A rehabilitation service that builds and maintains its own loan equipment needs a wired grip-assist glove. It is for people who can feel and open a hand but close it weakly. The glove must notice when a fingertip touches something, then help the fingers and thumb close round it. Each glove is supplied on a jointed test hand, so that therapists can show it and check its settings before anyone wears it.

It is used indoors, at a table, with the left hand palm up. The user must be able to stop it with the free hand and take it off quickly. If power fails or the control software hangs, it must let go, and a blocked finger must not receive unlimited force. The service's technicians assemble and repair it with hand tools. Cost matters a great deal: this is a cheap product, built in very small numbers.

| Need | Target or limit |
|---|---|
| Yearly volume | 5 |
| Hand | left, glove size 8; test wrist an oval of 60 × 42 mm |
| Wearers' wrists | 150 to 200 mm girth |
| Test hand's finger joints, base / middle / end | bend at least 80 / 90 / 60° |
| Touch sensing | 0.5 N at each of five fingertips |
| Grip | 2 N at each fingertip |
| Object held | 0.3 kg |
| Time to close | 2 s at most |
| Time to let go after a stop or power loss | 2 s at most |
| Worn mass, without test hand | 300 g at most |
| Height above the table, with plugs but without loose leads | 120 mm at most |
| Supply | 5 V USB type C charger, 3 A; peak draw 13 W |
| Data | USB lead to a laptop |

---

**What the hand asks for**

1. *Torque.* A fingertip's pad lies about 65 mm from its base knuckle, so 2 N there needs 2 × 65 = 130 N mm. The 0.3 kg object weighs 2.9 N. Opening needs no drive, because the wearer can open the hand. The machine only has to pull, and to let go reliably.

**Getting the pull to the fingers**

2. *Lines through open air.* A line held against the finger has a lever of about 12 mm at the base knuckle. Four fingers would need 4 × 130 / 12 = 43 N before friction. A line straight from the fingertip to a guide above the palm has a lever of about 30 mm with the middle finger straight, and about 50 mm half closed. That cuts the pull to about 4.3 N a finger or less. The price is open lines over the palm, and ring and little lines that pull partly sideways.

3. *One motor.* Five standard servos at 55 g weigh 275 g, which leaves 25 g for everything else. One servo winds all five lines. Each line's slack sets how far its finger closes.

4. *A winch servo with 1.5 turns.* The lines need about 80 mm of take-up. On a 16 mm drum, 9.42 rad × 8.5 mm gives 80 mm. A half-turn servo would need a 51 mm drum, where 0.3 N m gives only 12 N. The empty hand alone takes an estimated 17 N when closed.

5. *Drive margin.* Rated torque gives 0.3 / 0.0085 = 35 N at the drum. The program is to stop at 30 N, or 0.26 N m; stall is 0.9 N m. I allow a factor of 1.6 for friction at the guide, still to be tested. The servo's own gears and output bearing carry the drum.

6. *Drum and guide.* The PA12 drum sits behind the servo's 21 mm horn, with five 1.7 mm pegs in the horn's holes. At stall each peg takes 0.9 / 0.007 / 5 = 26 N, or 11 MPa. An alumina eyelet with a 4 mm bore turns the lines toward the drum. On the side where the lines enter, a keeper runs 0.4 mm off the drum's rims, so a slack 0.6 mm line cannot slip out there.

7. *Fingertips.* A line tied round the knit would cut in. Each finger line is tied in the groove of a 1.3 mm thick PA12 thimble inside the glove.

8. *Thumb.* It needs only 20 mm of travel. Its 1 mm TPU cord stretches over the other 60 mm at about 0.1 N/mm, so it ends near 6 N and doesn't block the drum. It pulls on a tape band behind the end knuckle. The thumb meets the side of the index finger, which is a key pinch.

**Sitting on the wrist**

9. *Beside the wrist.* The servo sits on the thumb's side, and the board stands on edge behind it. The board is 66 mm tall; standing above the servo it would reach about 140 mm.

10. *Tipping.* At the program's limit the lines pull with 30 / 1.6 = 19 N, 42 mm above the wrist's centre: 0.8 N m. A strap alone would let the unit rock. The saddle therefore has a foot on the heel of the palm, 40 mm ahead of the strap's middle. It presses with 20 N on about 1,130 mm² of foam, or 18 kPa.

**Sensing a touch**

11. Each fingertip has an 11 mm force-sensing film on a firm 9 mm acrylic seat. A 1.9 mm dome on the film stands 0.6 mm above the taped plug, so a flat object meets the film first. The plugs hang on the sensor tails and lift as the knuckles bend.

**Letting go without the program**

12. A relay feeds the servo. When it drops, a 1.5 F reserve and a timer drive the servo to pay the lines out. It drops on the stop switch, on lost supply, on a mean servo current of 0.9 to 1 A, at 55 °C on the servo's case, or, once one is added to the board, when a watchdog timer has had no pulse for 0.3 s. The program's main loop is to send that pulse every 20 ms, never an interrupt. If the loop finds the relay dropped, it sets the servo to an open hand before it sends the next pulse, so a program that recovers can't close the hand again by surprise. The program grips only once the reserve is full, about 45 s after switching on. A pull on the strap's tab also slackens every line.

**The test hand**

13. Each hinged knuckle is a tongue in a fork on a 3 mm pin. The bones butt below the pin when straight. A torsion spring of 39 N mm/rad opens the joint again. The thumb's base is a greased swivel with a light spring.

**Making it, five a year**

- *Palm, 14 phalanges, thimbles, drum, saddle:* PA12, printed in powder. No tooling is justified, and the undercuts need no support. The hollow palm is open at the wrist to empty it. Pin holes are drilled in a jig; thimbles and drum are tumbled so no edge cuts a line.
- *Servo mount:* PETG filament, printed face down so pocket and bosses stand upright, with support under the plate round its raised panel.
- *Board tray:* PETG filament, on its flat back.
- *Pad and heel pad:* laser-cut foam. *Sensor seats:* laser-cut acrylic.
- *Springs:* coiled spring wire.
- *Board:* FR4, with soldered parts. The relay and the guard's other small parts are not drawn; the watchdog is not in the circuit yet.
- *Bought:* glove, servo with horn, sensors, domes, eyelet, pins, inserts, screws, strap, tapes, lines, Arduino Nano, reserve, thermostat, stop switch, connectors and leads.

**Leads**

Sensor leads run to five keyed two-way headers, with slack for a fist. The supply has its own latching connector, which fits no sensor header. USB leaves at the top of the board.

**Assembly and service**

1. Fit springs, phalanges and pins to the palm.
2. Tie the finger lines round the thimbles and put these on. Pull the glove over, draw the lines out through the knit, then wind the thumb band and fit the sensors.
3. Put inserts, pad and servo into the mount; screw on the drum with its horn.
4. Add tray and board, then the saddle with its eyelet. Tighten the clamp screw that holds the servo without play.
5. Fit thermostat, heel pad and liner; strap the unit on.
6. Plug in the leads and knot the lines on the horn last, each to its own slack.

To change the servo, free the strap, the lines, the taped joint in the servo's lead and the thermostat's leads. Peel back the liner, which covers the way to one screw, and slacken the clamp screw. Then take off the saddle, which three M3 screws hold.

**Check against the brief**

| Target | Verdict |
|---|---|
| 5 a year | met; no piece needs a mould |
| Size 8 hand, 60 × 42 mm wrist | glove met: it is bought in size 8. The test wrist is 60 × 42 mm over the 1 mm knit, but 58 × 40 mm bare. The buyer has to say which is meant; if bare, the test palm's wrist must grow by 1 mm all round |
| Wrists of 150 to 200 mm | to be tested; the saddle's wings must flex for the largest |
| Joints 80 / 90 / 60° | met: 90 / 100 / 70° |
| Touch of 0.5 N | to be tested; the films are rated from 0.2 N |
| 2 N at each fingertip | missed at full closure, and in doubt with straight fingers, where four need 4 × 130 / 30 × 1.6 = 28 N before the hand's own stiffness. Half closed, four fingers need 4 × 130 / 50 × 1.6 + 9 = 26 N of the 30 N. Fully closed they need 32 N, which leaves about 1.8 N each, and less on ring and little fingers. The thumb's pinch is to be tested. The program's stop must rise to the servo's rated 35 N, and the guard's trip current with it, once the links below protect each finger. That is less than a tenth above the 32 N, so the guide's friction and the empty hand's pull are still to be measured; it adds a sixth to the load on the heel of the palm, and ring and little fingers are to be tested |
| 0.3 kg object | to be tested; the lines may lift a thick object off the palm |
| Close in 2 s | 540 / 350 = 1.5 s at the servo's rated speed; to be tested under load |
| Let go in 2 s | about 1.5 s; to be tested |
| Let go if the software hangs | missed until the watchdog is added, then to be tested: it is to drop the relay 0.3 s after the last pulse, and paying out takes about 1.5 s, so 0.3 + 1.5 = 1.8 s. Without it, a grip below the trip current would stay until the user pressed stop or pulled the strap's tab |
| Limited force on a blocked finger | missed until each finger line has its link, below: the guard alone limits the force only to the peaks given there, which are to be tested |
| Stop with the free hand, quick removal | a rocker switch on the board and the strap's tab; to be tested with users |
| 300 g worn | estimated at 190 g; to be weighed. An overrun of 50 g would still pass |
| 120 mm high | met on the test hand: 105 mm at the end of the USB plug. A 200 mm wrist of the same shape is 42 × 200 / 161 = 52 mm high and lifts that to about 115 mm; to be measured on one, and an angled USB plug fitted if it is over |
| 5 V, 13 W | 5 V met. Peak not shown: (2.5 + 0.1) A × 5 V = 13 W leaves nothing for the relay's coil. The draw at stall has to be measured with the coil on; above 13 W, the servo's feed needs a current limit |
| Laptop link | met, by USB |
| Assembly and repair with hand tools | to be tried by the technicians: hex keys for the screws, a drift for the pins, a soldering iron for board and inserts |
| Low cost | not costed; parts, prints and hours for a batch of five have to be priced before release |

I accept these weak spots, the first and last only with the remedy named there:

- With one drum and no equaliser, a blocked finger can take most of the pull: an estimated 42 / 1.6 = 26 N before the guard trips, and 55 / 1.6 = 34 N for a moment on a hard block; the higher trip current raises both. Each finger line must get a break-away snap link of plastic near the fingertip, since a magnet could disturb a wearer's pacemaker; its parting pull, just above what the program's limit of 4 N on any one fingertip needs, has to be found on the test hand.
- The lines bend mainly the base knuckles. In an empty hand the end knuckles hardly move.
- The machine cannot open a hand that will not open by itself.
- Loose leads and open lines can snag. The same links free a caught line; elastic loops on the cuff must hold the leads close, with slack for a fist. The leads' new routes and that slack have to be worked out on the test hand.

The model that follows still lacks the watchdog, the links, the loops and the 35 N setting. All four hold up its release.

design.py (build123d, millimetres) builds the pieces and their assembly, and ends with product, the parts list, where each made piece names the folder of its shop programs. Its other words: bodies: what moves as one, the first standing still; joins: how the copies of a body hold; joints: a tree, each at 0 in the pose drawn; flexible: thin and springy; stops: copies that meet at the end of a range; couples: gears, screws, belts and cables; springs: their two ends; cables: drawn only; order: each copy with the way it comes from, and how far; show: about six seconds of the product at work; flexes: a piece that bends as the hinge; slings: cloth or cord fast to two bodies; in_place: wound, tied or threaded where it sits; yearly: how many are made in a year; spec: the ratings, loads, sizes and flows of such a product; drives: what moves each axis; tools: tool points with their payload. Part 1 of 3:

FILE: design.py
"""Grip-assist glove: five fingertip force sensors, one winch servo at the wrist and five clear lines, worn by a jointed test hand."""

import functools
import math
from bisect import bisect
from itertools import accumulate

from build123d import *


HAND = Pos(0, 23, 0) * Rot(Z=11)  # the hand's middle line, from the middle finger to the centre of the wrist
KNIT = 1  # thickness of the glove
PALM_WALL, BALL_HOLLOW = 1.6, (-10, 22)  # the ball of the thumb is hollow too, and open to the palm
WRIST_Z, WRIST_A, WRIST_B = 24, 30, 21  # height and half axes of a size 8 wrist, 161 round
CUFF_END, WRIST_END = 90, 93
WRIST = (-WRIST_A, WRIST_A, WRIST_Z - WRIST_B, WRIST_Z + WRIST_B, (2, 2), WRIST_Z)
# Skins: rows of (x, y0, y1, z0, z1, fullness above and below, height of the widest line), and how each end is closed
SKINS = {
    "Finger": ([(-75, -10, 10, -10, 10), (-42, -12, 12, -12, 10), (-24, -12, 12, -12, 10), (-6, -12, 12, -12, 11), (10, -12, 12, -12, 12), (22, -11, 12, -11, 13), (40, -5, 10, -9, 11)], (15, "dome"), None),
    "Little": ([(-66, -10, 10, -9, 9), (-30, -11, 11, -11, 9), (-6, -11, 11, -11, 10), (12, -12, 10, -11, 11), (36, -17, -4, -1, 11)], (13, "dome"), None),
    "Thumb": ([(-61, -11, 11, -9, 11), (-32, -13, 13, -12, 12), (-16, -14, 13, -14, 12), (0, -13, 13, -14, 11), (10, -12, 14, -15, 10), (22, -10, 14, -16, 7), (31, -8, 14, -17, 4), (42, -4, 25, -19, -5), (54, 3, 28, -18, -9)], (14, "dome"), (7, "dome")),
    "Ball": ([(-24, -44, -26, 4, 19), (-14, -49, -22, 0, 23), (-4, -52, -20, 0, 26), (8, -54, -16, 0, 27), (25, -52, -14, 1, 20), (36, -61, -14, 2, 13), (48, -52, -36, 2, 8)], None, (4, "roll")),
    "Palm": ([(-32, -36, 8, 7, 23, (2.2, 3), 15), (-20, -45, 27, 3, 33, (2.2, 3), 15), (-8, -45, 33, 0, 39, (2.2, 3.5), 15), (4, -42, 44, 0, 38, (2.4, 4), 14), (16, -38, 50, 0, 39, (2.4, 4), 14),
              (29, -33, 42, 1, 42, (2.2, 3), 18), (42, *WRIST), (56, *WRIST), (WRIST_END, *WRIST)], (5, "roll"), None),
}
# Each digit on the hand: its skin, the place of its base knuckle, its spread toward the thumb's side, and its roll, by which it closes toward the ball of the thumb as a wearer's does
DIGITS = {"index": ("Finger", (-49, -32, 14), 13, 15), "middle": ("Finger", (-47, -4, 14), 4, 17), "ring": ("Finger", (-35, 23, 14), 4, 20), "little": ("Little", (-11, 48, 16), -1, 28),
          "thumb": ("Thumb", (-7, -77, 19), 2, 0)}
FINGER_KNUCKLES = {"base": 90, "middle": 100, "end": 70}  # degrees of flexion
KNUCKLES = {"Finger": FINGER_KNUCKLES, "Little": FINGER_KNUCKLES, "Thumb": {"base": 75, "end": 80}}
BONES = {"Finger": (27, 22), "Little": (23, 20), "Thumb": (32,)}  # from knuckle to knuckle: the end bone lies under the sensor's head, the middle one under its plug
ROOT, THUMB_ROOT, SEAM = 7, 2, {"Finger": 10, "Little": 10, "Thumb": 23}  # the knit lies still from so far behind a base knuckle, and folds from so far behind each other one
TIP_END = {"Finger": -56, "Little": -50}  # where each thimble's rim lies, clear of the end knuckle
THIMBLE_T, THIMBLE_PLAY, GROOVE_AT, GROOVE_W, GROOVE_DEEP = 1.3, 0.2, 6, 1.2, 0.4
GLUE_T, GLUE_R, GLUE_AT = 0.6, 10, {"Finger": (-66, 0, 8), "Little": (-58, -1, 8)}  # the bed of glue on each fingertip
# Knuckle: a tongue with the spring's hub, in a fork
KNUCKLE_R, KNUCKLE_GAP, TONGUE_W, TONGUE_WEB, HUB_D, SIDE_PLAY, LEAD_IN = 6.5, 0.5, 11.6, 3.8, 8.6, 0.3, 0.4
FORK_LEAN = {"base": 45, "middle": 45, "end": 25}  # the share of the flexion for which the outer bone is cut back
CREASE = 10  # degrees of room beyond full flexion, for the folded knit
PIN_D, PIN_L, PIN_BORE = 3, 18, 3.5  # ISO 8751 light coiled spring pin: sprung into the drilled fork, free in the printed tongue
PIN_PILOT, PIN_SPRUNG = 2.95, 3.04  # the fork is drawn as printed, before its 3 mm drill, and the pin as fitted: it is 3.15 to 3.35 when free
SPRING_R, SPRING_TURNS, LEG_WAY = 5.4, 5, 1.8
SPRING_WIRE, SPRING_LEG, SPRING_PRELOAD, SPRING_Y = 0.9, 11, 18, -1.2  # 39 N mm a radian, as a slack finger has, and 12 N mm when straight against 8 of its weight
SPRING_W = 6.5  # wound open, so that it fills its hub
# It swings the thumb up and in to the fingers, and turns its pad to them
THUMB_BASE = ("Thumb", 0)
SWIVEL_AT, SWIVEL_ROLL, SWIVEL_CONE, SPIGOT_L, SWIVEL_PIN_AT, SWIVEL_RIM, SWIVEL_PLAY = (23, 2, -4), 20, 32, 15.5, 8, 9, 0.2
NOSE_D, NOSE_FROM = 4, 11  # the thumb runs on the spigot's root and on its slim nose, in PTFE grease, so that the cord's pull can't lock it
SWIVEL_PIN_OFF = 3.5  # the pin passes beside the spigot's core, which bears a push on the thumb
SWIVEL = Pos(SWIVEL_AT) * Rot(X=SWIVEL_ROLL) * Rot(Z=90 - SWIVEL_CONE)
THUMB_WIRE, THUMB_LEG, THUMB_PRELOAD, THUMB_SPRING_Y = 0.6, 7, 70, 1  # 8 N mm a radian, and 9 N mm at rest against 7 of the thumb's weight
THUMB_SPRING_W = SPRING_TURNS * (THUMB_WIRE + 0.05)

# ---------------------------------------------------------------- sensors
SENSOR_D, ACTIVE_D, SENSOR_T, FILM_T, TAIL_W, TAIL_T = 11, 7.5, 0.6, 0.2, 4.5, 0.3
SEAT_D, SEAT_T = 9, 1  # firm backing under each head
PUCK_D, PUCK_H = 6.4, 1.9  # clear dome on each film: it stands 0.6 above the wrap, so that a hard, flat thing presses the film first
PITCH, POST, POST_L, GRIP = 2.54, 0.64, 6, 0.04  # 0.1 inch connectors, and how far a post spreads its spring contact
JUMPER_AT, JUMPER_L = 18, 14  # the lead's housing, from the middle of the head
TAPE, WRAP_FROM, WRAP_TO, SHORT_WRAP_TO, THUMB_WRAP_FROM = 0.4, 9, 30, 23, 11
WIDE_WRAP_W, WIDE_WRAP_TO, FLAG_L, FLAG_W = 8.5, 28, 7, 4
TAIL_BEND_AT, TAIL_BEND, THUMB_TAIL_BEND = 7, 70, 100  # where the free tail bends, and how far: to a radius of 3 mm
BAND_FROM, BAND_TO, BAND_T, FLANK_W = -29, -6, 0.7, 4  # tape round the thumb, and the flanks of the wrap that lies on it
# Middle of each head in its digit's frame, and the roll, pitch and yaw of the sensor
SENSORS = {"index": ((-60.5, -1, 11.5), (17, 1.5, -32)), "middle": ((-65, 3, 10.7), (3, -7, -28)), "ring": ((-59, -0.5, 11.3), (-6, -2, -17)),
           "little": ((-52, 3.5, 9.8), (-14, -7, -20)), "thumb": ((-46.5, 1.5, 12), (-3, -7, -8))}

# ---------------------------------------------------------------- wrist unit: X back along the servo's shaft, Y up its long side, Z out of the red face
TILT = 26
UNIT = Plane((17, -19, 64), x_dir=(math.cos(math.radians(TILT)), 0, -math.sin(math.radians(TILT))), z_dir=(0, -1, 0))
SERVO_L, SERVO_W, SERVO_BELOW, SERVO_ABOVE, SERVO_BOSS = 40.5, 20, 27, 9.5, 10.5  # standard servo; heights from the underside of its ears
EAR_L, EAR_W, EAR_T, EAR_HOLE, EAR_PITCH = 54, 18.5, 2.5, 4.3, (48.5, 10)
SHAFT_AT, SHAFT_D, SHAFT_SUNK = 10.25, 8, 6
SPLINE_D, SPLINE_ROOT, SPLINE_TEETH, SPLINE_L, SPLINE_PLAY = 5.9, 5.3, 25, 3.5, 0.04  # 25T servo spline
GROMMET_AT, GROMMET_OUT = 23, 2
SPOOL_AT, SPOOL_D, HORN_T, HORN_HUB_D, HORN_HUB_H, HORN_BOSS = 11, 21, 1.6, 9, 4.4, 0.5  # the servo's own round horn
HORN_HOLES, HORN_HOLE_D, HORN_HOLE_R, HORN_H = 8, 2, 7, HORN_HUB_H + HORN_T + HORN_BOSS
DRUM_D, FLANGE_T, DRUM_PLAY, PEG_D, PEG_L = 16, 0.8, 0.3, 1.7, 1.2  # the drum lies behind the horn, which is its outer flange
LINE_HOLES, LINE_WAY = 3, 1.8  # two lines to a hole at most; pegs fill the other holes
KEEPER_GAP, KEEPER_T, KEEPER_FROM, KEEPER_MOUTH, KEEPER_MOUTH_W = 0.4, 2.5, 5, 88, 6  # the gap is less than a line; the lines come in at the mouth
M3, M3_CLEAR, INSERT_D, INSERT_L, BOSS_D = 3, 3.4, 4, 4, 8
PLATE_L, PLATE_FRONT, PLATE_REAR, PLATE_T, PLATE_Z = 54, 47, 65, 2, SERVO_W / 2
PANEL_L, PANEL_W, PANEL_H, PANEL_SLOPE = 24, 39, 2, 3.5
BEVEL_W, BEVEL_H = 2.5, 1  # along the plate's rear edge
LEAD_NOTCH_AT, LEAD_NOTCH_W, LEAD_NOTCH_Y = 12, 5, 21.5
POCKET_PLAY, POCKET_WALL, LEDGE_H = 0.3, 2.8, 5
POCKET_Y, POCKET_X = SERVO_L / 2 + POCKET_PLAY, SERVO_BELOW + POCKET_PLAY
CLAMP_AT, CLAMP_L, CLAMP_BOSS_H = (14, -7), 6, 5  # the set screw that holds the servo down on the saddle's lower ledge; its ears stay open
VENT_AT, VENT_L, VENT_W = (13, 8.5), 18, 16  # the servo's far side lies open to the air
THERMOSTAT_AT, THERMOSTAT_L, THERMOSTAT_W, THERMOSTAT_T = (12.5, 4), 15, 5.4, 2.4  # on the side of the case
SADDLE_SCREWS = [(34, -17), (34, 17)]
MOUNT_SCREWS, TRAY_SCREWS = [(46, -15), (46, 27)], [(67, -15)]  # they also hold the board
DRIVER_D, POST_D, HEAD_SUNK = 6.4, 9, 2.4  # ways to the board's screws, and the saddle's post under the rear one
PAD_T, PAD_FLAP_AT, BINDING_T, BINDING_W, STITCH_PITCH = 8, 21, 1.6, 5, 3.5
PAD_EDGE = [(2, 31), (70, 41), (63.5, 0), (68, -34)]  # its straight top and hollow rear, which are bound
FOLD_AT, FOLD_L, FOLD_H = 2, 7, 4  # the binding's doubled end, at the top front corner
PAD_Z = PLATE_Z - PAD_T
TRAY_Z, TRAY_T, TRAY_POST = PAD_Z - BINDING_T, 2, 3
BAY_LOW, BAY_HIGH, BAY_END = -10, 9, 56  # the reserve lies behind the red plate, in a bay of the tray and the pad
TRAY_EDGE = [(39, -24), (85, -24), (85, 31), (77, 45), (57, 45), (55, 53), (36, 50), (22, 37), (22, 29), (39, 29)]
BOARD_Z, BOARD_T = TRAY_Z - TRAY_T - TRAY_POST, 1.6
SADDLE_Z, SADDLE_T = -SERVO_W / 2, 3
EYE_AT, EYE_D, EYE_BORE, EYE_L, EYE_FLANGE, EYE_BOSS_D = (-12, -4, -28), 7, 4, 5, 9, 11.5  # over the palm, 14 to the thumb's side of its middle line
EYE_GLUE, SPINE_END, GUSSET_TOP = 0.3, 34, 70
STRAP_X, STRAP_W, STRAP_T, TAB_L, TAB_W = 64, 40, 2, 25, 25  # it lies against the heel of the hand, which is too wide to pass through it
CRADLE_T, RIB_T, LINER_T, LINER_W = 4, 3, 3, 50  # the cradle is thickest in its middle, and its wings give to a larger wrist
CRADLE_LOW, CRADLE_FAR, LINER_LAP = WRIST_Z - 9, 12, 2
STRAP_GROW = (LINER_T + CRADLE_T) / 2
STRAP_SHIFT = STRAP_GROW * math.sqrt(0.5)
# The saddle's plate: the ends of its lower edge, and its top edge, which reaches the rear rib between controller and headers and dips under the relay
PLATE_SOLE = (45, 83)
REAR_TIE = [(81, 12), (76, 12), (76, -1), (69, -1), (69, -9), (54, -9), (54, -1), (39, -1)]
LEAD_WAY, LEAD_WAY_D = Plane((31, 6, -22), z_dir=(1, 0, 0), x_dir=(0, 1, 0)), 4  # through the front rib, for the thermostat's leads
# The saddle's foot crosses the wrist joint and bears on the heel of the palm, where the lines tip the unit
FOOT, FOOT_T, HEEL_T = HAND * Pos(16, 0, 37.5) * Rot(Y=-12), 3, 5
HEEL_EDGE = [(-10, -21), (23, -17), (23, 22), (10, 25), (-10, -5)]
FOOT_EDGE = [(-10, -33), (27, -33), (27, 21), *HEEL_EDGE[-2:]]
# Carrier board: x up the unit, y back along it, parts on the wrist's side
BOARD_EDGE = [(-21, 40), (29, 40), (29, 28), (41, 28), (45, 33), (45, 76), (29, 85), (-21, 85)]
RELEASE_AT = (36.5, 33.5)  # the release button stands alone on a lobe, where a finger finds it
NANO_AT, NANO_L, NANO_W, NANO_ROWS, NANO_PINS, NANO_LIFT = (23.4, 66), 43.2, 18, 15.24, 15, 2.5  # Arduino Nano
HEADER_Y, HEADER_REACH, PLUG_L = 80.5, 4, 13  # polarised right-angle headers, KK 254
SENSOR_HEADERS = {name: -16 + 7 * k for k, name in enumerate(("ring", "middle", "little", "index", "thumb"))}
VH_PITCH, VH_POST, VH_HOLE, VH_REACH, VH_H, VH_BARB = 3.96, 1.14, 1.7, 7.2, 6.4, 0.4  # the supply's latching JST VH pair, which fits no other header
SERVO_HEADER, SUPPLY_HEADER, STOP_AT, STOP_PITCH, LEAD_HOLE, STOP_HOLE = 20.5, (37, 49), (14, 52.5), 4.7, 1, 1.7
RESERVE_AT, RESERVE_PITCH, RESERVE_W, RESERVE_L, RESERVE_T, RESERVE_BEND = (-0.5, 54.3), 11.8, 16.8, 21.5, 8.5, 2  # 1.5 F, lying on the board's back
RELAY_AT = (-4.5, 62)
THERMOSTAT_HEADER, PH_PITCH, PH_POST, PH_HOLE, PH_H = (18.5, 44), 2, 0.5, 0.75, 6  # JST PH, which fits no other header
USB_W, USB_H, USB_IN, USB_OUT = 6.8, 3, 6, 1.5  # USB mini-B

SERVO = UNIT.location * Plane((0, 0, 0), x_dir=(0, 1, 0), z_dir=(-1, 0, 0)).location
SPOOL = SERVO * Pos(SHAFT_AT, 0, SPOOL_AT)
BOARD = UNIT.location * Plane((0, 0, BOARD_Z), x_dir=(0, 1, 0), z_dir=(0, 0, -1)).location
EYE = Plane(EYE_AT, x_dir=(1, 0, 0), z_dir=(0, -1, 0)).location  # its flange is on the fingers' side, so that the lines draw it onto its seat
NANO = Pos(*NANO_AT, BOARD_T)
USB = Pos(NANO_L / 2 + USB_OUT, 0, NANO_LIFT + BOARD_T + USB_H / 2 + 0.5)
HEADERS = {**{name: Pos(x, HEADER_Y, BOARD_T) * Rot(Z=90) for name, x in SENSOR_HEADERS.items()}, "servo": Pos(SERVO_HEADER, HEADER_Y, BOARD_T) * Rot(Z=90)}
SUPPLY, GUARD = Pos(*SUPPLY_HEADER, BOARD_T), Pos(*THERMOSTAT_HEADER, BOARD_T)
GUARD_IN = Pos(Z=1.2)
THERMOSTAT = UNIT.location * Pos(*THERMOSTAT_AT, SADDLE_Z - THERMOSTAT_T / 2)
PLUG_IN, SUPPLY_IN = Pos(HEADER_REACH, 0, 2.5), Pos(VH_REACH, 0, VH_H / 2 + 0.2)
JOINT = Pos(115, -66, 25) * Rot(Z=-25) * Rot(Y=70)  # the taped joint in the servo's lead
HOST_Z = 4  # half the thickness of the two plugs that lie on the bench
HOST, JACK = Pos(134, 104, HOST_Z) * Rot(Z=180), Pos(126, 87, HOST_Z) * Rot(Z=180)
JUMPER = Pos(JUMPER_AT, 0, TAIL_T / 2)
CLAMP = UNIT.location * Plane((CLAMP_AT[0], SERVO_L / 2, CLAMP_AT[1]), x_dir=(1, 0, 0), z_dir=(0, 1, 0)).location
UP = (Align.CENTER, Align.CENTER, Align.MIN)
DOWN = (Align.CENTER, Align.CENTER, Align.MAX)
AHEAD = (Align.MIN, Align.CENTER, Align.CENTER)


# ---------------------------------------------------------------- skins
def section(x, y0, y1, z0, z1, n, mid):
    """The outline across X at x: y0 to y1 wide at height mid, z0 to z1 high; n (above, below) is 2 for an ellipse, more for a fuller one."""
    y, half, edges = (y0 + y1) / 2, (y1 - y0) / 2, []
    for high, power in zip((z1 - mid, z0 - mid), n):
        turns = [k * math.pi / 400 for k in range(401)]
        rise = [abs(math.sin(t)) ** (2 / power) if 0 < k < 400 else 0 for k, t in enumerate(turns)]
        fine = [Vector(x, y + half * math.copysign(abs(math.cos(t)) ** (2 / power), math.cos(t)), mid + high * r) for t, r in zip(turns, rise)]
        run = [0, *accumulate((b - a).length for a, b in zip(fine, fine[1:]))]
        spots = [(bisect(run, s := run[-1] * k / 12) - 1, s) for k in range(1, 12)]
        points = [fine[0], *(fine[i] + (fine[i + 1] - fine[i]) * ((s - run[i]) / (run[i + 1] - run[i])) for i, s in spots), fine[-1]]
        ways = [Vector(0, 0, way * high).normalized() * (run[-1] / 12) for way in (1, -1)]
        edges.append(Edge.make_spline(points, ways, parameters=list(range(13)), scale=False))
    return Wire(edges)


def rounded(row, depth, how):
    """Rows that close an end over depth, as a "dome" or as a "roll" about Y."""
    x, y0, y1, z0, z1, n, mid = row
    y, out = (y0 + y1) / 2, []
    for f in (0.12, 0.2, 0.3, 0.4, 0.5, 0.6, 0.7, 0.8, 0.87, 0.93, 0.98):
        fy = f if how == "dome" else 0.7 + 0.3 * f
        out.append((x + depth * (1 - math.sqrt(1 - f * f)), y + (y0 - y) * fy, y + (y1 - y) * fy, mid + (z0 - mid) * f, mid + (z1 - mid) * f, n, mid))
    return out


def even(rows, count=32):
    """Rows at even steps, on curves that pass through the given ones without overshooting them."""
    flat = [(*r[:5], *r[5], r[6]) for r in rows]
    steps = [math.hypot(b[0] - a[0], max(abs(v - u) for u, v in zip(a[1:5], b[1:5]))) for a, b in zip(flat, flat[1:])]
    rates = [[(v - u) / h for u, v in zip(a, b)] for a, b, h in zip(flat, flat[1:], steps)]
    slopes = [rates[0], *([2 * p * q / (p + q) if p * q > 0 else 0 for p, q in zip(a, b)] for a, b in zip(rates, rates[1:])), rates[-1]]
    out = []
    for i in range(count):
        s, k = i * sum(steps) / (count - 1), 0
        while k < len(steps) - 1 and s > steps[k]:
            s, k = s - steps[k], k + 1
        t, h = s / steps[k], steps[k]
        r = [(1 + 2 * t) * (1 - t) ** 2 * a + t * (1 - t) ** 2 * h * p + t * t * (3 - 2 * t) * b + t * t * (t - 1) * h * q for a, b, p, q in zip(flat[k], flat[k + 1], slopes[k], slopes[k + 1])]
        out.append((*r[:5], (r[5], r[6]), r[7]))
    return out


@functools.cache
def skin(name, wall=0):
    """The smooth solid through the rows of that skin, a wall further in (further out, if negative)."""
    rows, start, end = SKINS[name]
    rows = [r if len(r) > 5 else (*r, (2.1, 2.1), (r[3] + r[4]) / 2) for r in rows]
    near = [(rows[max(k - 1, 0)], rows[min(k + 1, len(rows) - 1)]) for k in range(len(rows))]
    rows = [(r[0], *(r[i] + wall * math.hypot(1, (b[i] - a[i]) / (b[0] - a[0]) * (r[1:] != WRIST)) * (1 if i % 2 else -1) for i in range(1, 5)), *r[5:]) for r, (a, b) in zip(rows, near)]
    for way, how in ((1, start), (-1, end)):
        first, rest = (rows[0], rows[1:]) if way > 0 else (rows[-1], rows[-2::-1])
        first = (first[0] + way * wall, *first[1:])
        rows = ((rounded(first, way * max(how[0] - wall, 2), how[1]) if how else [first]) + rest)[::way]
    return Solid.make_loft([section(*r) for r in even(rows)])


def between(shape, x0, x1):
    """What lies of the shape from x0 to x1."""
    return (shape & Pos(x0, 0, 0) * Solid.make_box(x1 - x0, 400, 400, Plane((0, -200, -200)))).solid()


def across(x):
    """The plane across the hand at x."""
    return Plane(HAND * Plane.YZ.offset(x).location)


def digit_place(digit):
    _, base, spread, roll = DIGITS[digit]
    return HAND * Pos(base) * Rot(Z=spread) * Rot(X=roll)


def at_root(kind, shape, reach, keep):
    """What lies of a digit's shape beyond (Keep.TOP) or behind (Keep.BOTTOM) a cut at its base, moved toward the tip by reach; the thumb's cut is square to its swivel."""
    cut = Plane(SWIVEL * Pos(Y=-THUMB_ROOT) * Rot(X=-90)) if kind == "Thumb" else Plane((ROOT, 0, 0), z_dir=(-1, 0, 0))
    return shape.split(cut.offset(reach), keep=keep).solid()


def knuckle_place(kind, k):
    """Knuckle k in its digit's frame: its axis along Y, the fingertip toward -X, bending toward +Z."""
    return SWIVEL if (kind, k) == THUMB_BASE else Pos(-sum(BONES[kind][:k]), 0, 0)


def pin_place(kind, k):
    """The middle of that knuckle's pin, which lies along Y; the swivel's lies square to its axis, and beside it."""
    return SWIVEL * Pos(-SWIVEL_PIN_OFF, SWIVEL_PIN_AT) * Rot(X=90) if (kind, k) == THUMB_BASE else knuckle_place(kind, k)


def sensor_pose(digit):
    at, (roll, pitch, yaw) = SENSORS[digit]
    return Pos(at) * Rot(Z=yaw) * Rot(Y=pitch) * Rot(X=roll)


# ---------------------------------------------------------------- glove
def make_glove_palm():
    """Palm, back and cuff of the knit glove, with the ball of the thumb and the roots of its five fingers."""
    with BuildPart() as part:
        add(HAND * between(skin("Palm"), -100, CUFF_END))
        add(HAND * skin("Ball"))
        for digit, (kind, *_) in DIGITS.items():
            add(digit_place(digit) * at_root(kind, skin(kind), 0, Keep.BOTTOM))
        add(HAND * skin("Palm", KNIT), mode=Mode.SUBTRACT)
        add(HAND * skin("Ball", KNIT), mode=Mode.SUBTRACT)
        for digit, (kind, *_) in DIGITS.items():
            add(digit_place(digit) * at_root(kind, skin(kind, KNIT), 1, Keep.BOTTOM), mode=Mode.SUBTRACT)
    return part.part


def glove_stretch(kind, k):
    """The stretch of a glove finger that folds over knuckle k. A fingertip is drawn with the bed of glue that holds its sensor."""
    seams = [SEAM[kind] - sum(BONES[kind][:i + 1]) for i in range(len(BONES[kind]))] + [-100]
    with BuildPart() as part:
        add(between(skin(kind), seams[k], seams[k - 1]) if k else at_root(kind, between(skin(kind), seams[k], 100), 0, Keep.TOP))
        if kind in GLUE_AT and k == len(BONES[kind]):
            add(skin(kind, -GLUE_T) & Pos(GLUE_AT[kind]) * Solid.make_sphere(GLUE_R))
        add(skin(kind, KNIT), mode=Mode.SUBTRACT)
    return part.part


def thimble(kind):
    """Cap inside the glove's fingertip. The line is tied round it in a groove, so that its pull spreads over the whole fingertip."""
    groove = TIP_END[kind] - GROOVE_AT
    with BuildPart() as ring:
        with Locations((groove, 0, 0)):
            Box(GROOVE_W, 40, 40)
        add(skin(kind, KNIT + GROOVE_DEEP), mode=Mode.SUBTRACT)
    with BuildPart() as part:
        add(between(skin(kind, KNIT), -100, TIP_END[kind]))
        add(skin(kind, KNIT + THIMBLE_T), mode=Mode.SUBTRACT)
        add(ring.part, mode=Mode.SUBTRACT)
    return part.part


def make_finger_thimble():
    return thimble("Finger")


def make_little_thimble():
    return thimble("Little")


# ---------------------------------------------------------------- test hand
def pin_hole(reach=17):
    """Pilot hole along Y for a spring pin, with a lead-in at each end."""
    with BuildPart() as part:
        Cylinder(PIN_PILOT / 2, 2 * reach, rotation=(90, 0, 0))
        for side in (-1, 1):
            with Locations(Plane((0, side * PIN_L / 2, 0), z_dir=(0, side, 0))):
                with Locations((0, 0, -LEAD_IN)):
                    Cone(PIN_PILOT / 2, PIN_D / 2 + LEAD_IN, LEAD_IN, align=UP)
                Cylinder(PIN_D / 2 + LEAD_IN, reach - PIN_L / 2, align=UP)
    return part.part


@functools.cache
def knuckle_relief(kind, knuckle, fork):
    """What is cut from a finger's end to leave a fork or a tongue. Below the pin the two butt, and so stop the finger when it is straight."""
    far, way, wide, hole = 16, 1 if fork else -1, 17, pin_hole()
    lean = far * math.tan(math.radians(FORK_LEAN[knuckle] if fork else KNUCKLES[kind][knuckle] - FORK_LEAN[knuckle] + CREASE))
    with BuildPart() as part:
        with BuildSketch(Plane.XZ):
            with BuildLine():
                Polyline((0, 0), (0, -far), (way * far, -far), (way * far, far), (-way * lean, far), close=True)
            make_face()
        extrude(amount=wide, both=True)
        if fork:
            Cylinder(KNUCKLE_R, 2 * wide, rotation=(90, 0, 0), mode=Mode.SUBTRACT)
            Cylinder(KNUCKLE_R + KNUCKLE_GAP, TONGUE_W + 2 * SIDE_PLAY, rotation=(90, 0, 0))
            add(hole)
            with Locations(Plane((0, SPRING_Y, -SPRING_R + (LEG_WAY - SPRING_WIRE) / 2), z_dir=(-1, 0, 0))):  # hole for the spring's outer leg
                Cylinder(LEG_WAY / 2, SPRING_LEG + 1, align=UP)
        else:
            Cylinder(KNUCKLE_R + KNUCKLE_GAP, 2 * wide, rotation=(90, 0, 0))
            with Locations(Plane((0, -TONGUE_W / 2, 0), z_dir=(0, 1, 0))):
                Cylinder(KNUCKLE_R, TONGUE_WEB, align=UP, mode=Mode.SUBTRACT)
                Cylinder(HUB_D / 2, TONGUE_W, align=UP, mode=Mode.SUBTRACT)
            with BuildSketch(Plane.XZ.offset(TONGUE_W / 2)):  # root of the tongue
                with BuildLine():
                    Polyline((0, 0), (0, -KNUCKLE_R), (2 * KNUCKLE_R, -2 * KNUCKLE_R), (lean, far), close=True)
                make_face()
            extrude(amount=-TONGUE_WEB, mode=Mode.SUBTRACT)
            Cylinder(PIN_BORE / 2, 2 * wide, rotation=(90, 0, 0))
    return part.part


def leg_slot():
    """Side slot for the spring's inner leg, which bears on its floor."""
    return Solid.make_box(SPRING_LEG + 1, 9, LEG_WAY, Plane((0, SPRING_Y + SPRING_W - SPRING_WIRE, -SPRING_R - SPRING_WIRE / 2)))


@functools.cache
def swivel_relief(socket):
    """What is cut from the thumb to leave the swivel's socket, or from its root to leave the spigot. The pin runs in a groove in the spigot's side, which keeps the thumb on and stops it both ways."""
    far, hub, room, hole = 30, HUB_D / 2, SPRING_R + 1, pin_hole()
    nose, cone_end = NOSE_D / 2, NOSE_FROM + (HUB_D - NOSE_D) / 2
    bore, coil_top, coil_end = hub + SWIVEL_PLAY, THUMB_SPRING_Y + THUMB_WIRE, THUMB_SPRING_Y - THUMB_SPRING_W - THUMB_WIRE
    with BuildPart() as part:
        with BuildSketch():
            with BuildLine():
                if socket:
                    Polyline((0, -far), (far, -far), (far, far - SWIVEL_RIM), (SWIVEL_RIM, SWIVEL_PLAY), (room, SWIVEL_PLAY), (room, coil_top), (bore + LEAD_IN, coil_top), (bore, coil_top + LEAD_IN),
                             (bore, NOSE_FROM + LEAD_IN), (nose + SWIVEL_PLAY, cone_end + LEAD_IN), (nose + SWIVEL_PLAY, SPIGOT_L + LEAD_IN), (0, SPIGOT_L + LEAD_IN), close=True)
                else:
                    Polyline((0, far), (far, far), (far, 0), (room, 0), (room, coil_end), (hub, coil_end), (hub, NOSE_FROM), (nose, cone_end),
                             (nose, SPIGOT_L - LEAD_IN), (nose - LEAD_IN, SPIGOT_L), (0, SPIGOT_L), close=True)
            make_face()
        revolve(axis=Axis.Y)
        with Locations((0, 0, -SPRING_R - THUMB_WIRE / 2)):  # groove for the spring's leg
            if socket:
                Box(THUMB_LEG + 1, coil_top, 2 * THUMB_WIRE, align=(Align.MAX, Align.MIN, Align.MIN))
            else:
                Box(THUMB_LEG + 1, -coil_end, 2 * THUMB_WIRE, align=(Align.MIN, Align.MAX, Align.MIN))
        if socket:
            add(SWIVEL.inverse() * pin_place(*THUMB_BASE) * hole)
        else:
            with Locations(*[Pos(Y=SWIVEL_PIN_AT) * Rot(Y=k / 3 * KNUCKLES["Thumb"]["base"]) * Pos(X=PIN_SPRUNG / 2 - SWIVEL_PIN_OFF + play) for k, play in enumerate((0, SWIVEL_PLAY, SWIVEL_PLAY, 0))]):
                Box(HUB_D, PIN_BORE, 2 * HUB_D, align=(Align.MAX, Align.CENTER, Align.CENTER))
    return part.part


def relief(kind, k, outer):
    """The cut at knuckle k, in the bone beyond it or in the one behind it."""
    return knuckle_place(kind, k) * (swivel_relief(outer) if (kind, k) == THUMB_BASE else knuckle_relief(kind, list(KNUCKLES[kind])[k], outer))


def phalanx(kind, k):
    """The bone beyond knuckle k: a fork or the swivel's socket at its inner end, and a tongue or the fingertip at its outer end. A finger's tip is slimmer by its thimble."""
    here, last = -sum(BONES[kind][:k]), k == len(BONES[kind])
    outer = here - BONES[kind][k] - KNUCKLE_R - 1 if not last else TIP_END.get(kind, -100)
    with BuildPart() as part:
        if (kind, k) == THUMB_BASE:
            add(at_root(kind, between(skin(kind, KNIT), outer, 100), -1, Keep.TOP))
        else:
            add(between(skin(kind, KNIT), outer, here + KNUCKLE_R + 1))
        if last and kind in TIP_END:
            add(between(skin(kind, KNIT + THIMBLE_T + THIMBLE_PLAY), -100, outer + 1))
        add(relief(kind, k, True), mode=Mode.SUBTRACT)
        if not last:
            add(relief(kind, k + 1, False), mode=Mode.SUBTRACT)
            add(knuckle_place(kind, k + 1) * leg_slot(), mode=Mode.SUBTRACT)
    return part.part


def make_finger_base_phalanx():
    return phalanx("Finger", 0)


def make_finger_middle_phalanx():
    return phalanx("Finger", 1)


def make_finger_end_phalanx():
    return phalanx("Finger", 2)


def make_little_base_phalanx():
    return phalanx("Little", 0)


def make_little_middle_phalanx():
    return phalanx("Little", 1)


def make_little_end_phalanx():
    return phalanx("Little", 2)


def make_thumb_base_phalanx():
    return phalanx("Thumb", 0)


def make_thumb_end_phalanx():
    return phalanx("Thumb", 1)


@functools.cache
def finger_root(kind):
    with BuildPart() as part:
        add(at_root(kind, skin(kind, KNIT), (THUMB_ROOT + SPIGOT_L if kind == "Thumb" else ROOT + KNUCKLE_R) + 1, Keep.BOTTOM))
        add(relief(kind, 0, False), mode=Mode.SUBTRACT)
    return part.part


def make_test_palm():
    """Hollow palm and wrist of the test hand, open at the wrist, with a tongue for each finger and a spigot for the thumb."""
    with BuildPart() as part:
        add(HAND * skin("Palm", KNIT))
        add(HAND * skin("Ball", KNIT))
        for digit, (kind, *_) in DIGITS.items():
            add(digit_place(digit) * finger_root(kind))
        add(HAND * skin("Palm", KNIT + PALM_WALL), mode=Mode.SUBTRACT)
        add(HAND * between(skin("Ball", KNIT + PALM_WALL), *BALL_HOLLOW), mode=Mode.SUBTRACT)
        with BuildSketch(across(WRIST_END)):
            with Locations((0, WRIST_Z)):
                Ellipse(WRIST_A - KNIT - 2 * PALM_WALL, WRIST_B - KNIT - 2 * PALM_WALL)
        extrude(amount=-3 * PALM_WALL, mode=Mode.SUBTRACT)
        for digit, (kind, *_) in DIGITS.items():
            if kind != "Thumb":
                add(digit_place(digit) * leg_slot(), mode=Mode.SUBTRACT)
    return part.part


def make_knuckle_pin():
    with BuildPart() as part:
        Cylinder(PIN_SPRUNG / 2, PIN_L, align=UP)
        chamfer(part.edges().filter_by(GeomType.CIRCLE), 0.3)
        Hole(PIN_D / 4)
    return part.part


def torsion_spring(wire, leg, inner_at):
    """Its outer leg lies at y = 0, its inner one at inner_at; turning the outer leg about Y winds it up."""
    coil = Plane((0, inner_at, 0), x_dir=(0, 0, -1), z_dir=(0, -inner_at, 0)) * Edge.make_helix(abs(inner_at) / SPRING_TURNS, abs(inner_at), SPRING_R, lefthand=inner_at > 0)
    with BuildPart() as part:
        with BuildSketch(Plane(coil @ 0, z_dir=coil % 0)):
            Circle(wire / 2)
        sweep(path=coil, is_frenet=True)
        for end in part.faces().filter_by(GeomType.PLANE):
            extrude(end, leg, dir=(math.copysign(1, end.normal_at().X), 0, 0))
    return part.part


def make_knuckle_spring():
    """Straightens a knuckle, and is stiff enough to keep the finger from folding under its own weight."""
    return torsion_spring(SPRING_WIRE, SPRING_LEG, SPRING_W)


def make_thumb_spring():
    """Turns the thumb back out of opposition."""
    return torsion_spring(THUMB_WIRE, THUMB_LEG, -THUMB_SPRING_W)


# ---------------------------------------------------------------- sensors, their plugs and tape
def ways(count, pitch=PITCH):
    """The places of a connector's contacts along Y."""
    return [(k - (count - 1) / 2) * pitch for k in range(count)]


def make_force_sensor():
    """Electrode film with its spacer ring, as far as the bend of its tail; the origin is the middle of the head's underside."""
    with BuildPart() as part:
        Cylinder(SENSOR_D / 2, SENSOR_T, align=UP)
        with Locations((0, 0, TAIL_T)):
            Cylinder(ACTIVE_D / 2, SENSOR_T, align=UP, mode=Mode.SUBTRACT)
        Box(TAIL_BEND_AT, TAIL_W, TAIL_T, align=(Align.MIN, Align.CENTER, Align.MIN))
    return part.part


def make_sensor_tail():
    """The rest of that film, which bends up with the plug, and its two crimped square posts."""
    with BuildPart() as part:
        with Locations((TAIL_BEND_AT, 0, 0)):
            Box(JUMPER_AT - TAIL_BEND_AT, TAIL_W, TAIL_T, align=(Align.MIN, Align.CENTER, Align.MIN))
        with Locations(*[(JUMPER_AT, y, TAIL_T / 2) for y in ways(2)]):
            Box(POST_L, POST, POST, align=AHEAD)
    return part.part


def make_sensor_film():
    """The sensor's resistive film, inside the spacer ring."""
    with BuildPart() as part:
        Cylinder(ACTIVE_D / 2, FILM_T, align=UP)
    return part.part


def make_sensor_puck():
    with BuildPart() as part:
        with BuildSketch(Plane.XZ):
            with BuildLine():
                Polyline((0, PUCK_H), (0, 0), (PUCK_D / 2, 0))
                TangentArc((0, PUCK_H), (PUCK_D / 2, 0), tangent=(1, 0))
            make_face()
        revolve(axis=Axis.Z)
    return part.part


def make_sensor_seat():
    with BuildPart() as part:
        Cylinder(SEAT_D / 2, SEAT_T, align=UP)
    return part.part


def jumper(count, male=False):
    """Housing of a jumper lead, its mouth at the origin and its wires leaving toward +X."""
    with BuildPart() as part:
        Box(JUMPER_L, count * PITCH, PITCH, align=AHEAD)
        with Locations(*[(0, y, 0) for y in ways(count)]):
            if male:
                Box(2 * POST_L, POST, POST)
            else:
                Box(2 * POST_L + 1, POST, POST - GRIP, mode=Mode.SUBTRACT)
        with Locations(*[(JUMPER_L, y, 0) for y in ways(count)]):
            Box(6, 1.7, 1.7, mode=Mode.SUBTRACT)
        with Locations(*[(JUMPER_L - 6, y, PITCH / 2) for y in ways(count)]):  # latch windows
            Box(3, 1.4, 0.6, mode=Mode.SUBTRACT)
        with Locations(*[(0, y, PITCH / 2) for y in ways(count - 1)]):  # seams between the ways
            Box(JUMPER_L, 0.3, 0.5, align=AHEAD, mode=Mode.SUBTRACT)
    return part.part


def make_sensor_plug():
    return jumper(2)


def tape_sleeve(count, x0, x1, wall=TAPE):
    with BuildPart() as part:
        with BuildSketch(Plane.YZ.offset(x0)):
            RectangleRounded(count * PITCH + 2 * wall, PITCH + 2 * wall, TAPE + 0.3)
            Rectangle(count * PITCH, PITCH, mode=Mode.SUBTRACT)
        extrude(amount=x1 - x0)
    return part.part


def sensor_wrap(end):
    """Tape round a sensor's plug, pinched down onto the tail."""
    with BuildPart() as part:
        with BuildSketch(Plane.YZ.offset(WRAP_FROM - JUMPER_AT)):
            RectangleRounded(2 * PITCH + 2 * TAPE, PITCH - TAPE, TAPE + 0.3)
        with BuildSketch(Plane.YZ):
            RectangleRounded(2 * PITCH + 2 * TAPE, PITCH + 2 * TAPE, TAPE + 0.3)
        loft()
        Box(2 * JUMPER_AT, TAIL_W, TAIL_T, mode=Mode.SUBTRACT)
        add(tape_sleeve(2, 0, end - JUMPER_AT))
    return part.part


def make_sensor_wrap():
    return sensor_wrap(WRAP_TO)


def make_short_wrap():
    """The index finger's wrap, whose two ends are stuck together in a flag."""
    end, side = SHORT_WRAP_TO - JUMPER_AT, PITCH + TAPE / 2
    with BuildPart() as part:
        add(sensor_wrap(SHORT_WRAP_TO))
        with BuildSketch():
            Polygon((end - FLAG_L, side), (end, side), (end, side + FLAG_W / 2), (end - FLAG_L / 3, side + FLAG_W), align=None)
        extrude(amount=TAPE, both=True)
    return part.part


def make_wide_wrap():
    """The middle finger's wrap, folded over the plug and pressed flat on both sides of it."""
    with BuildPart() as part:
        add(sensor_wrap(WIDE_WRAP_TO))
        with BuildSketch(Plane.XY.offset(TAIL_T / 2)):
            with Locations((TAIL_BEND_AT - JUMPER_AT, 0)):
                Rectangle(WIDE_WRAP_TO - TAIL_BEND_AT, WIDE_WRAP_W, align=(Align.MIN, Align.CENTER))
            Rectangle(JUMPER_L, 2 * PITCH + TAPE, align=(Align.MIN, Align.CENTER), mode=Mode.SUBTRACT)
        extrude(amount=2 * TAPE)
    return part.part


def make_thumb_wrap():
    """The thumb's wrap, whose flanks lie on the band without sticking to it: the plug lifts when the thumb bends."""
    with BuildPart() as part:
        for x, top, flank in ((THUMB_WRAP_FROM, PITCH - TAPE, FLANK_W / 4), (JUMPER_AT, PITCH + 2 * TAPE, FLANK_W), (WRAP_TO, PITCH + 2 * TAPE, FLANK_W)):
            with BuildSketch(Plane.YZ.offset(x - JUMPER_AT)):
                Polygon((-PITCH - TAPE - flank, top / 2 - flank - PITCH), (PITCH + TAPE + flank, top / 2 - flank - PITCH), (PITCH + TAPE, top / 2), (-PITCH - TAPE, top / 2), align=None)
        loft(ruled=True)
        Box(2 * JUMPER_AT, TAIL_W, TAIL_T, mode=Mode.SUBTRACT)
        Box(JUMPER_L, 2 * PITCH, PITCH, align=AHEAD, mode=Mode.SUBTRACT)
        add((sensor_pose("thumb") * JUMPER).inverse() * skin("Thumb", -BAND_T - 0.1), mode=Mode.SUBTRACT)
    return part.part


def make_thumb_band():
    """Tape wound round the thumb, with its loose end; it holds the thumb's cord."""
    with BuildPart() as part:
        add(between(skin("Thumb", -BAND_T), BAND_FROM, BAND_TO))
        with BuildSketch(Plane.XZ.offset(7)):
            with BuildLine():
                Polyline((-14, -10), (-14, -14), (-27, -14), (-33, -15), (-35, -18), (-37, -17), (-35, -13), (-28, -12), (-27, -9), close=True)
            make_face()
        extrude(amount=TAPE)
        add(skin("Thumb"), mode=Mode.SUBTRACT)
    return part.part


# ---------------------------------------------------------------- servo and spool
def spline_outline(play=0):
    return [((d + play) / 2 * math.cos(a), (d + play) / 2 * math.sin(a)) for k in range(SPLINE_TEETH) for d, a in ((SPLINE_D, math.tau * k / SPLINE_TEETH), (SPLINE_ROOT, math.tau * (k + 0.5) / SPLINE_TEETH))]


def make_servo_case():
    """Three-part case with its ears; the origin is the middle of the ears' underside, the shaft along +Z."""
    half = SERVO_L / 2
    with BuildPart() as part:
        with BuildSketch(Plane.XY.offset(-SERVO_BELOW)):
            RectangleRounded(SERVO_L, SERVO_W, 1.5)
        extrude(amount=SERVO_BELOW + SERVO_ABOVE)
        with BuildSketch(Plane.XZ):  # the gear cover slopes down over the motor's pinion
            Polygon((-half - 1, SERVO_ABOVE - 4), (-half + 6, SERVO_ABOVE), (-half - 1, SERVO_ABOVE), align=None)
        extrude(amount=SERVO_W, both=True, mode=Mode.SUBTRACT)
        with BuildSketch():
            RectangleRounded(EAR_L, EAR_W, 1.5)
        extrude(amount=EAR_T)
        with BuildSketch():
            with GridLocations(*EAR_PITCH, 2, 2):
                Circle(EAR_HOLE / 2)
            with GridLocations(EAR_L, EAR_PITCH[1], 2, 2):
                Rectangle(4, 2.4)
        extrude(amount=EAR_T, mode=Mode.SUBTRACT)
        with BuildSketch(Plane.XZ):  # ribs of the ears
            Polygon((-EAR_L / 2, EAR_T), (EAR_L / 2, EAR_T), (half, EAR_T + 2), (-half, EAR_T + 2), align=None)
        extrude(amount=0.8, both=True)
        with Locations((SHAFT_AT, 0, SERVO_ABOVE)):
            Cylinder(SERVO_W / 2 - 0.5, SERVO_BOSS - SERVO_ABOVE, align=UP)
        with Locations((0, 0, SERVO_ABOVE)):
            Cylinder(4.5, SERVO_BOSS - SERVO_ABOVE, align=UP)
        with Locations((-9.5, 0, SERVO_ABOVE)):  # recess of the label
            Box(8, 16, 0.6, mode=Mode.SUBTRACT)
        for z in (-2, 4.5 - SERVO_BELOW):  # seams of the case
            with BuildSketch(Plane.XY.offset(z)):
                Rectangle(SERVO_L + 2, SERVO_W + 2)
                RectangleRounded(SERVO_L - 0.5, SERVO_W - 0.5, 1.3, mode=Mode.SUBTRACT)
            extrude(amount=0.3, mode=Mode.SUBTRACT)
        with Locations((0, 0, -SERVO_BELOW)):  # its four screws
            with GridLocations(SERVO_L - 5.5, SERVO_W - 5.5, 2, 2):
                Cylinder(2, 2, align=UP, mode=Mode.SUBTRACT)
                Cylinder(1.7, 2, align=UP)
        with Locations((half - 1, 0, -GROMMET_AT)):
            Box(GROMMET_OUT + 1, 6.5, 4, align=AHEAD)
        with Locations((SHAFT_AT, 0, SERVO_BOSS)):
            Cylinder(SHAFT_D / 2 + 0.03, SHAFT_SUNK, align=DOWN, mode=Mode.SUBTRACT)
    return part.part


def make_servo_output():
    """Splined output shaft; the origin is where its spline begins."""
    with BuildPart() as part:
        Cylinder(SHAFT_D / 2, SHAFT_SUNK + SPOOL_AT - SERVO_BOSS - 0.05, align=DOWN)
        with BuildSketch():
            Polygon(*spline_outline(), align=None)
        extrude(amount=SPLINE_L)
        with Locations((0, 0, SPLINE_L)):
            Hole(M3 / 2, 6)
    return part.part


def make_servo_horn():
    """The servo's round horn, with its splined hub and a ring of holes; the lines are knotted on its face, each to its own length."""
    rim, hub, face = SPOOL_D / 2, HORN_HUB_D / 2, HORN_HUB_H + HORN_T
    with BuildPart() as part:
        with BuildSketch(Plane.XZ):
            with BuildLine():
                Polyline((M3_CLEAR / 2, 0), (hub - LEAD_IN, 0), (hub, LEAD_IN), (hub, HORN_HUB_H), (rim, HORN_HUB_H), (rim, face - LEAD_IN), (rim - LEAD_IN, face),
                         (hub + HORN_BOSS, face), (hub, HORN_H), (M3_CLEAR / 2, HORN_H), close=True)
            make_face()
        revolve(axis=Axis.Z)
        with BuildSketch():
            Polygon(*spline_outline(SPLINE_PLAY), align=None)
        extrude(amount=SPLINE_L, mode=Mode.SUBTRACT)
        with PolarLocations(HORN_HOLE_R, HORN_HOLES):
            Hole(HORN_HOLE_D / 2)
    return part.part


def make_spool():
    """Flanged drum round the horn's hub. Its pegs take the torque from the horn's holes, and its notches lead the lines to the other holes."""
    rim, drum, bore, pitch, pegs = SPOOL_D / 2, DRUM_D / 2, (HORN_HUB_D + DRUM_PLAY) / 2, 360 / HORN_HOLES, HORN_HOLES - LINE_HOLES
    with BuildPart() as part:
        with BuildSketch(Plane.XZ):
            with BuildLine():
                Polyline((bore, 0), (rim, 0), (rim, FLANGE_T), (drum, FLANGE_T), (drum, HORN_HUB_H), (bore + LEAD_IN, HORN_HUB_H), (bore, HORN_HUB_H - LEAD_IN), close=True)
            make_face()
        revolve(axis=Axis.Z)
        with Locations((0, 0, HORN_HUB_H)):
            with PolarLocations(HORN_HOLE_R, pegs, pitch, pegs * pitch):
                Cylinder(PEG_D / 2, PEG_L, align=UP)
        chamfer(part.edges().group_by(Axis.Z)[-1], 0.3)
        with BuildSketch(Plane.XY.offset(FLANGE_T)):
            with PolarLocations(drum, LINE_HOLES, 0, -LINE_HOLES * pitch):
                SlotCenterToCenter(2 * (drum - HORN_HOLE_R), LINE_WAY)
        extrude(amount=HORN_HUB_H, mode=Mode.SUBTRACT)
    return part.part


def screw(length, head_d=5.7, head_h=1.65):
    """ISO 7380 M3."""
    with BuildPart() as part:
        with BuildSketch(Plane.XZ):
            with BuildLine():
                Polyline((1.3, head_h), (0, head_h), (0, -length), (M3 / 2 - 0.35, -length), (M3 / 2, 0.35 - length), (M3 / 2, 0), (head_d / 2, 0), (head_d / 2, 0.25))
                RadiusArc((head_d / 2, 0.25), (1.3, head_h), -3)
            make_face()
        revolve(axis=Axis.Z)
        with BuildSketch(Plane.XY.offset(head_h)):
            RegularPolygon(1, 6, major_radius=False)
        extrude(amount=-1.1, mode=Mode.SUBTRACT)
    return part.part


def make_clamp_screw():
    """ISO 4026 M3, flat point."""
    with BuildPart() as part:
        Cylinder(M3 / 2, CLAMP_L, align=DOWN)
        chamfer(part.edges().sort_by(Axis.Z)[0], 0.35)
        with BuildSketch():
            RegularPolygon(0.75, 6, major_radius=False)
        extrude(amount=-2.3, mode=Mode.SUBTRACT)
    return part.part


def make_insert():
    with BuildPart() as part:
        Cylinder(INSERT_D / 2, INSERT_L, align=DOWN)
        Hole(M3 / 2)
    return part.part


# ---------------------------------------------------------------- wrist unit
def boss_webs():
    """The two bosses of the tray, each run into its neighbour on the pocket."""
    with BuildSketch() as sketch:
        for near, far in zip(SADDLE_SCREWS, MOUNT_SCREWS):
            SlotCenterPoint((Vector(near) + Vector(far)) / 2, far, BOSS_D)
    return sketch.sketch

def make_servo_mount():
    """Red face plate with its raised panel; behind it the servo's pocket and four bosses."""
    face, wall_y = PLATE_Z + PLATE_T, POCKET_Y + POCKET_WALL
    with BuildPart() as part:
        with BuildSketch(Plane.XY.offset(PLATE_Z)) as outline:
            Polygon((0, -PLATE_FRONT / 2), (PLATE_L, -PLATE_REAR / 2), (PLATE_L, PLATE_REAR / 2), (0, PLATE_FRONT / 2), align=None)
            fillet(outline.vertices().group_by(Axis.X)[-1], 1)
        extrude(amount=PLATE_T)
        with BuildSketch(Plane.XZ):
            Polygon((PLATE_L - BEVEL_W, face), (PLATE_L, face - BEVEL_H), (PLATE_L, face), align=None)
        extrude(amount=PLATE_REAR, both=True, mode=Mode.SUBTRACT)
        with BuildSketch(Plane.XY.offset(face)):
            Rectangle(PANEL_L + PANEL_H, PANEL_W + 2 * PANEL_SLOPE, align=(Align.MIN, Align.CENTER))
        with BuildSketch(Plane.XY.offset(face + PANEL_H)):
            Rectangle(PANEL_L, PANEL_W, align=(Align.MIN, Align.CENTER))
        loft()
        with BuildSketch(Plane.XY.offset(SADDLE_Z)):
            Rectangle(POCKET_X + POCKET_WALL, 2 * wall_y, align=(Align.MIN, Align.CENTER))
            with Locations(*SADDLE_SCREWS):
                Circle(BOSS_D / 2)
                Rectangle(BOSS_D - 2, BOSS_D, align=(Align.MAX, Align.CENTER))
            Rectangle(POCKET_X, 2 * POCKET_Y, align=(Align.MIN, Align.CENTER), mode=Mode.SUBTRACT)
        extrude(amount=PLATE_Z - SADDLE_Z)
        extrude(Pos(Z=TRAY_Z) * boss_webs(), PLATE_Z - TRAY_Z, dir=(0, 0, 1))
        with Locations((0, 0, SADDLE_Z)):  # room for the saddle's ledges
            Box(POCKET_X, 2 * wall_y, LEDGE_H + POCKET_PLAY, align=(Align.MIN, Align.CENTER, Align.MIN), mode=Mode.SUBTRACT)
        with Locations(*[(*at, TRAY_Z) for at in MOUNT_SCREWS], *[(*at, SADDLE_Z) for at in SADDLE_SCREWS]):
            Cylinder(INSERT_D / 2, INSERT_L + 3, align=UP, mode=Mode.SUBTRACT)
        with Locations((LEAD_NOTCH_AT - LEAD_NOTCH_W / 2, POCKET_Y, SADDLE_Z)):  # way for the servo's grommet and lead
            Box(POCKET_X - LEAD_NOTCH_AT + LEAD_NOTCH_W / 2, POCKET_WALL, PLATE_Z - SADDLE_Z, align=Align.MIN, mode=Mode.SUBTRACT)
        with BuildSketch(Plane.XY.offset(PLATE_Z)):
            with Locations((LEAD_NOTCH_AT, LEAD_NOTCH_Y)):
                RectangleRounded(LEAD_NOTCH_W, 10, 1.5, align=(Align.CENTER, Align.MIN))
        extrude(amount=PLATE_T + PANEL_H, mode=Mode.SUBTRACT)
    return part.part


def pad_face(grow=0):
    """The pad's outline before the servo's notch is cut."""
    with BuildSketch() as sketch:
        with BuildLine():
            Line(PAD_EDGE[0], PAD_EDGE[1])
            ThreePointArc(*PAD_EDGE[1:])
            Polyline(PAD_EDGE[-1], (PAD_EDGE[0][0], -PLATE_FRONT / 2 - 2.5), PAD_EDGE[0])
        make_face()
        fillet(sketch.vertices().group_by(Axis.X)[-1] + sketch.vertices().group_by(Axis.Y)[0], 2)
        if grow:
            offset(amount=grow)
    return sketch.sketch


def make_pad():
    """Foam pad behind the red plate, cut round the pocket, the bosses, the reserve and the servo's lead."""
    with BuildPart() as part:
        with BuildSketch():
            add(pad_face())
            Rectangle(SADDLE_SCREWS[0][0] + BOSS_D / 2, 2 * (POCKET_Y + POCKET_WALL), align=(Align.MIN, Align.CENTER), mode=Mode.SUBTRACT)
            Rectangle(PAD_FLAP_AT, PLATE_REAR, align=(Align.MIN, Align.MAX), mode=Mode.SUBTRACT)
            with Locations((LEAD_NOTCH_AT - LEAD_NOTCH_W / 2 - 1, POCKET_Y)):
                Rectangle(POCKET_X - LEAD_NOTCH_AT + LEAD_NOTCH_W / 2 + 1, 7, align=Align.MIN, mode=Mode.SUBTRACT)
            add(boss_webs(), mode=Mode.SUBTRACT)
            with Locations((PLATE_L - 1, BAY_HIGH)):
                Rectangle(PLATE_L / 2, BAY_HIGH - MOUNT_SCREWS[0][1], align=Align.MAX, mode=Mode.SUBTRACT)
        extrude(amount=PAD_T)
    return part.part


def make_binding():
    """Fabric tape folded over the pad's top and rear edges and stitched."""
    with BuildPart() as part:
        extrude(Pos(Z=-BINDING_T) * pad_face(BINDING_T), PAD_T + 2 * BINDING_T, dir=(0, 0, 1))
        fillet(part.faces().sort_by(Axis.Z)[0].edges() + part.faces().sort_by(Axis.Z)[-1].edges(), 2 * BINDING_T)
        with BuildSketch(Plane.XY.offset(1)):
            with Locations((FOLD_AT, PAD_EDGE[0][1])):
                RectangleRounded(FOLD_L, BINDING_T + FOLD_H, 2.5, align=Align.MIN)
        extrude(amount=PAD_T - 2)
        extrude(pad_face(), PAD_T, dir=(0, 0, 1), mode=Mode.SUBTRACT)
        with BuildSketch():  # the pad is bare inside the binding, and along its front and bottom
            with BuildLine():
                hem = ThreePointArc(Vector(PAD_EDGE[1]) - Vector(BINDING_W + 1, BINDING_W), Vector(PAD_EDGE[2]) - Vector(BINDING_W, 0), Vector(PAD_EDGE[3]) - Vector(BINDING_W - 1, BINDING_W))
                top = Line(Vector(PAD_EDGE[0]) - Vector(BINDING_W, BINDING_W), hem @ 0)
                Polyline(hem @ 1, (-BINDING_W, (hem @ 1).Y), top @ 0)
            make_face()
        extrude(amount=2 * PAD_T, both=True, mode=Mode.SUBTRACT)
        for edge in (top, hem):
            count = int(edge.length / STITCH_PITCH)
            with Locations(*[Plane(edge @ (k / count), x_dir=edge % (k / count), z_dir=(0, 0, 1)).location * Pos(0, 1.5, PAD_T + BINDING_T) for k in range(2, count - 1)]):
                Box(STITCH_PITCH - 1.3, 0.7, 0.8, mode=Mode.SUBTRACT)
    return part.part


def make_board_tray():
    """White tray that holds the pad down and carries the board on three posts and a rim; its back lies on z = 0."""
    with BuildPart() as part:
        with BuildSketch() as outline:
            Polygon(*TRAY_EDGE, align=None)
            fillet(outline.vertices(), 2.5)
        extrude(amount=-TRAY_T)
        with BuildSketch() as rim:
            add(outline.sketch)
            offset(amount=-1.6, mode=Mode.SUBTRACT)
            with Locations(*MOUNT_SCREWS, *TRAY_SCREWS):
                Circle(BOSS_D / 2)
        extrude(amount=-TRAY_T - TRAY_POST)
        with Locations((0, BAY_LOW)):
            Box(BAY_END, BAY_HIGH - BAY_LOW, TRAY_T + TRAY_POST, align=(Align.MIN, Align.MIN, Align.MAX), mode=Mode.SUBTRACT)
        with Locations(*MOUNT_SCREWS):
            Hole(M3_CLEAR / 2)
        with Locations(*TRAY_SCREWS):
            Hole(INSERT_D / 2)
    return part.part


def wrist_section(x, grow=0, shift=0):
    """The wrist's ellipse at x along the hand, grown, and shifted toward the saddle."""
    with BuildSketch(across(x)) as sketch:
        with Locations((-shift, WRIST_Z + shift)):
            Ellipse(WRIST_A + grow, WRIST_B + grow)
    return sketch.sketch


def cradle():
    """The saddle's seat on the wrist, its foot, and the two ribs between which the strap runs; the front one rises as a gusset. Ribs and foot end in the saddle's plate."""
    x0, width, crown = STRAP_X - STRAP_W / 2 - 0.5 - RIB_T, STRAP_W + 1 + 2 * RIB_T, WRIST_Z + WRIST_B + LINER_T + CRADLE_T
    near = -2 * WRIST_A
    gusset = [(-WRIST_A - LINER_T, GUSSET_TOP), (near, GUSSET_TOP)]
    low = [(-WRIST_A / 2, crown), (near, WRIST_Z + WRIST_B - 7)]
    with BuildPart() as part:
        extrude(wrist_section(x0, STRAP_GROW, STRAP_SHIFT), width)
        with Locations(HAND * Pos(x0, CRADLE_FAR, CRADLE_LOW)):
            Box(width, 60, 60, align=(Align.MIN, Align.MAX, Align.MIN), mode=Mode.INTERSECT)
        for x, top in ((x0, gusset), (x0 + width - RIB_T, low)):
            with BuildSketch(across(x)):
                Polygon((near, CRADLE_LOW), (0, CRADLE_LOW), (0, crown), *top, align=None)
            extrude(amount=RIB_T)
        with BuildSketch(Plane(FOOT).offset(HEEL_T)) as foot:
            Polygon(*FOOT_EDGE, align=None)
            fillet([v for v in foot.vertices() if v.Y > FOOT_EDGE[0][1]], 4)
        extrude(amount=FOOT_T)
        split(bisect_by=UNIT.offset(SADDLE_Z - SADDLE_T + 0.2), keep=Keep.BOTTOM)
    return part.part


def keeper():
    """Shroud over the far side of the spool's groove, which keeps slack lines on the drum."""
    inner, nose = SPOOL_D / 2 + KEEPER_GAP, SERVO_ABOVE + POCKET_PLAY - SPOOL_AT
    with BuildPart() as part:
        with BuildSketch(Plane.XY.offset(nose)):
            Circle(inner + KEEPER_T)
            Circle(inner, mode=Mode.SUBTRACT)
            with Locations((0, KEEPER_FROM)):
                Rectangle(2 * SPOOL_D, SPOOL_D, align=(Align.CENTER, Align.MIN), mode=Mode.INTERSECT)
        extrude(amount=HORN_HUB_H + HORN_T - nose)
        with Locations(Rot(Z=KEEPER_MOUTH) * Pos(Z=FLANGE_T)):
            Box(SPOOL_D, KEEPER_MOUTH_W, HORN_HUB_H - FLANGE_T, align=(Align.MIN, Align.CENTER, Align.MIN), mode=Mode.SUBTRACT)
    return part.part
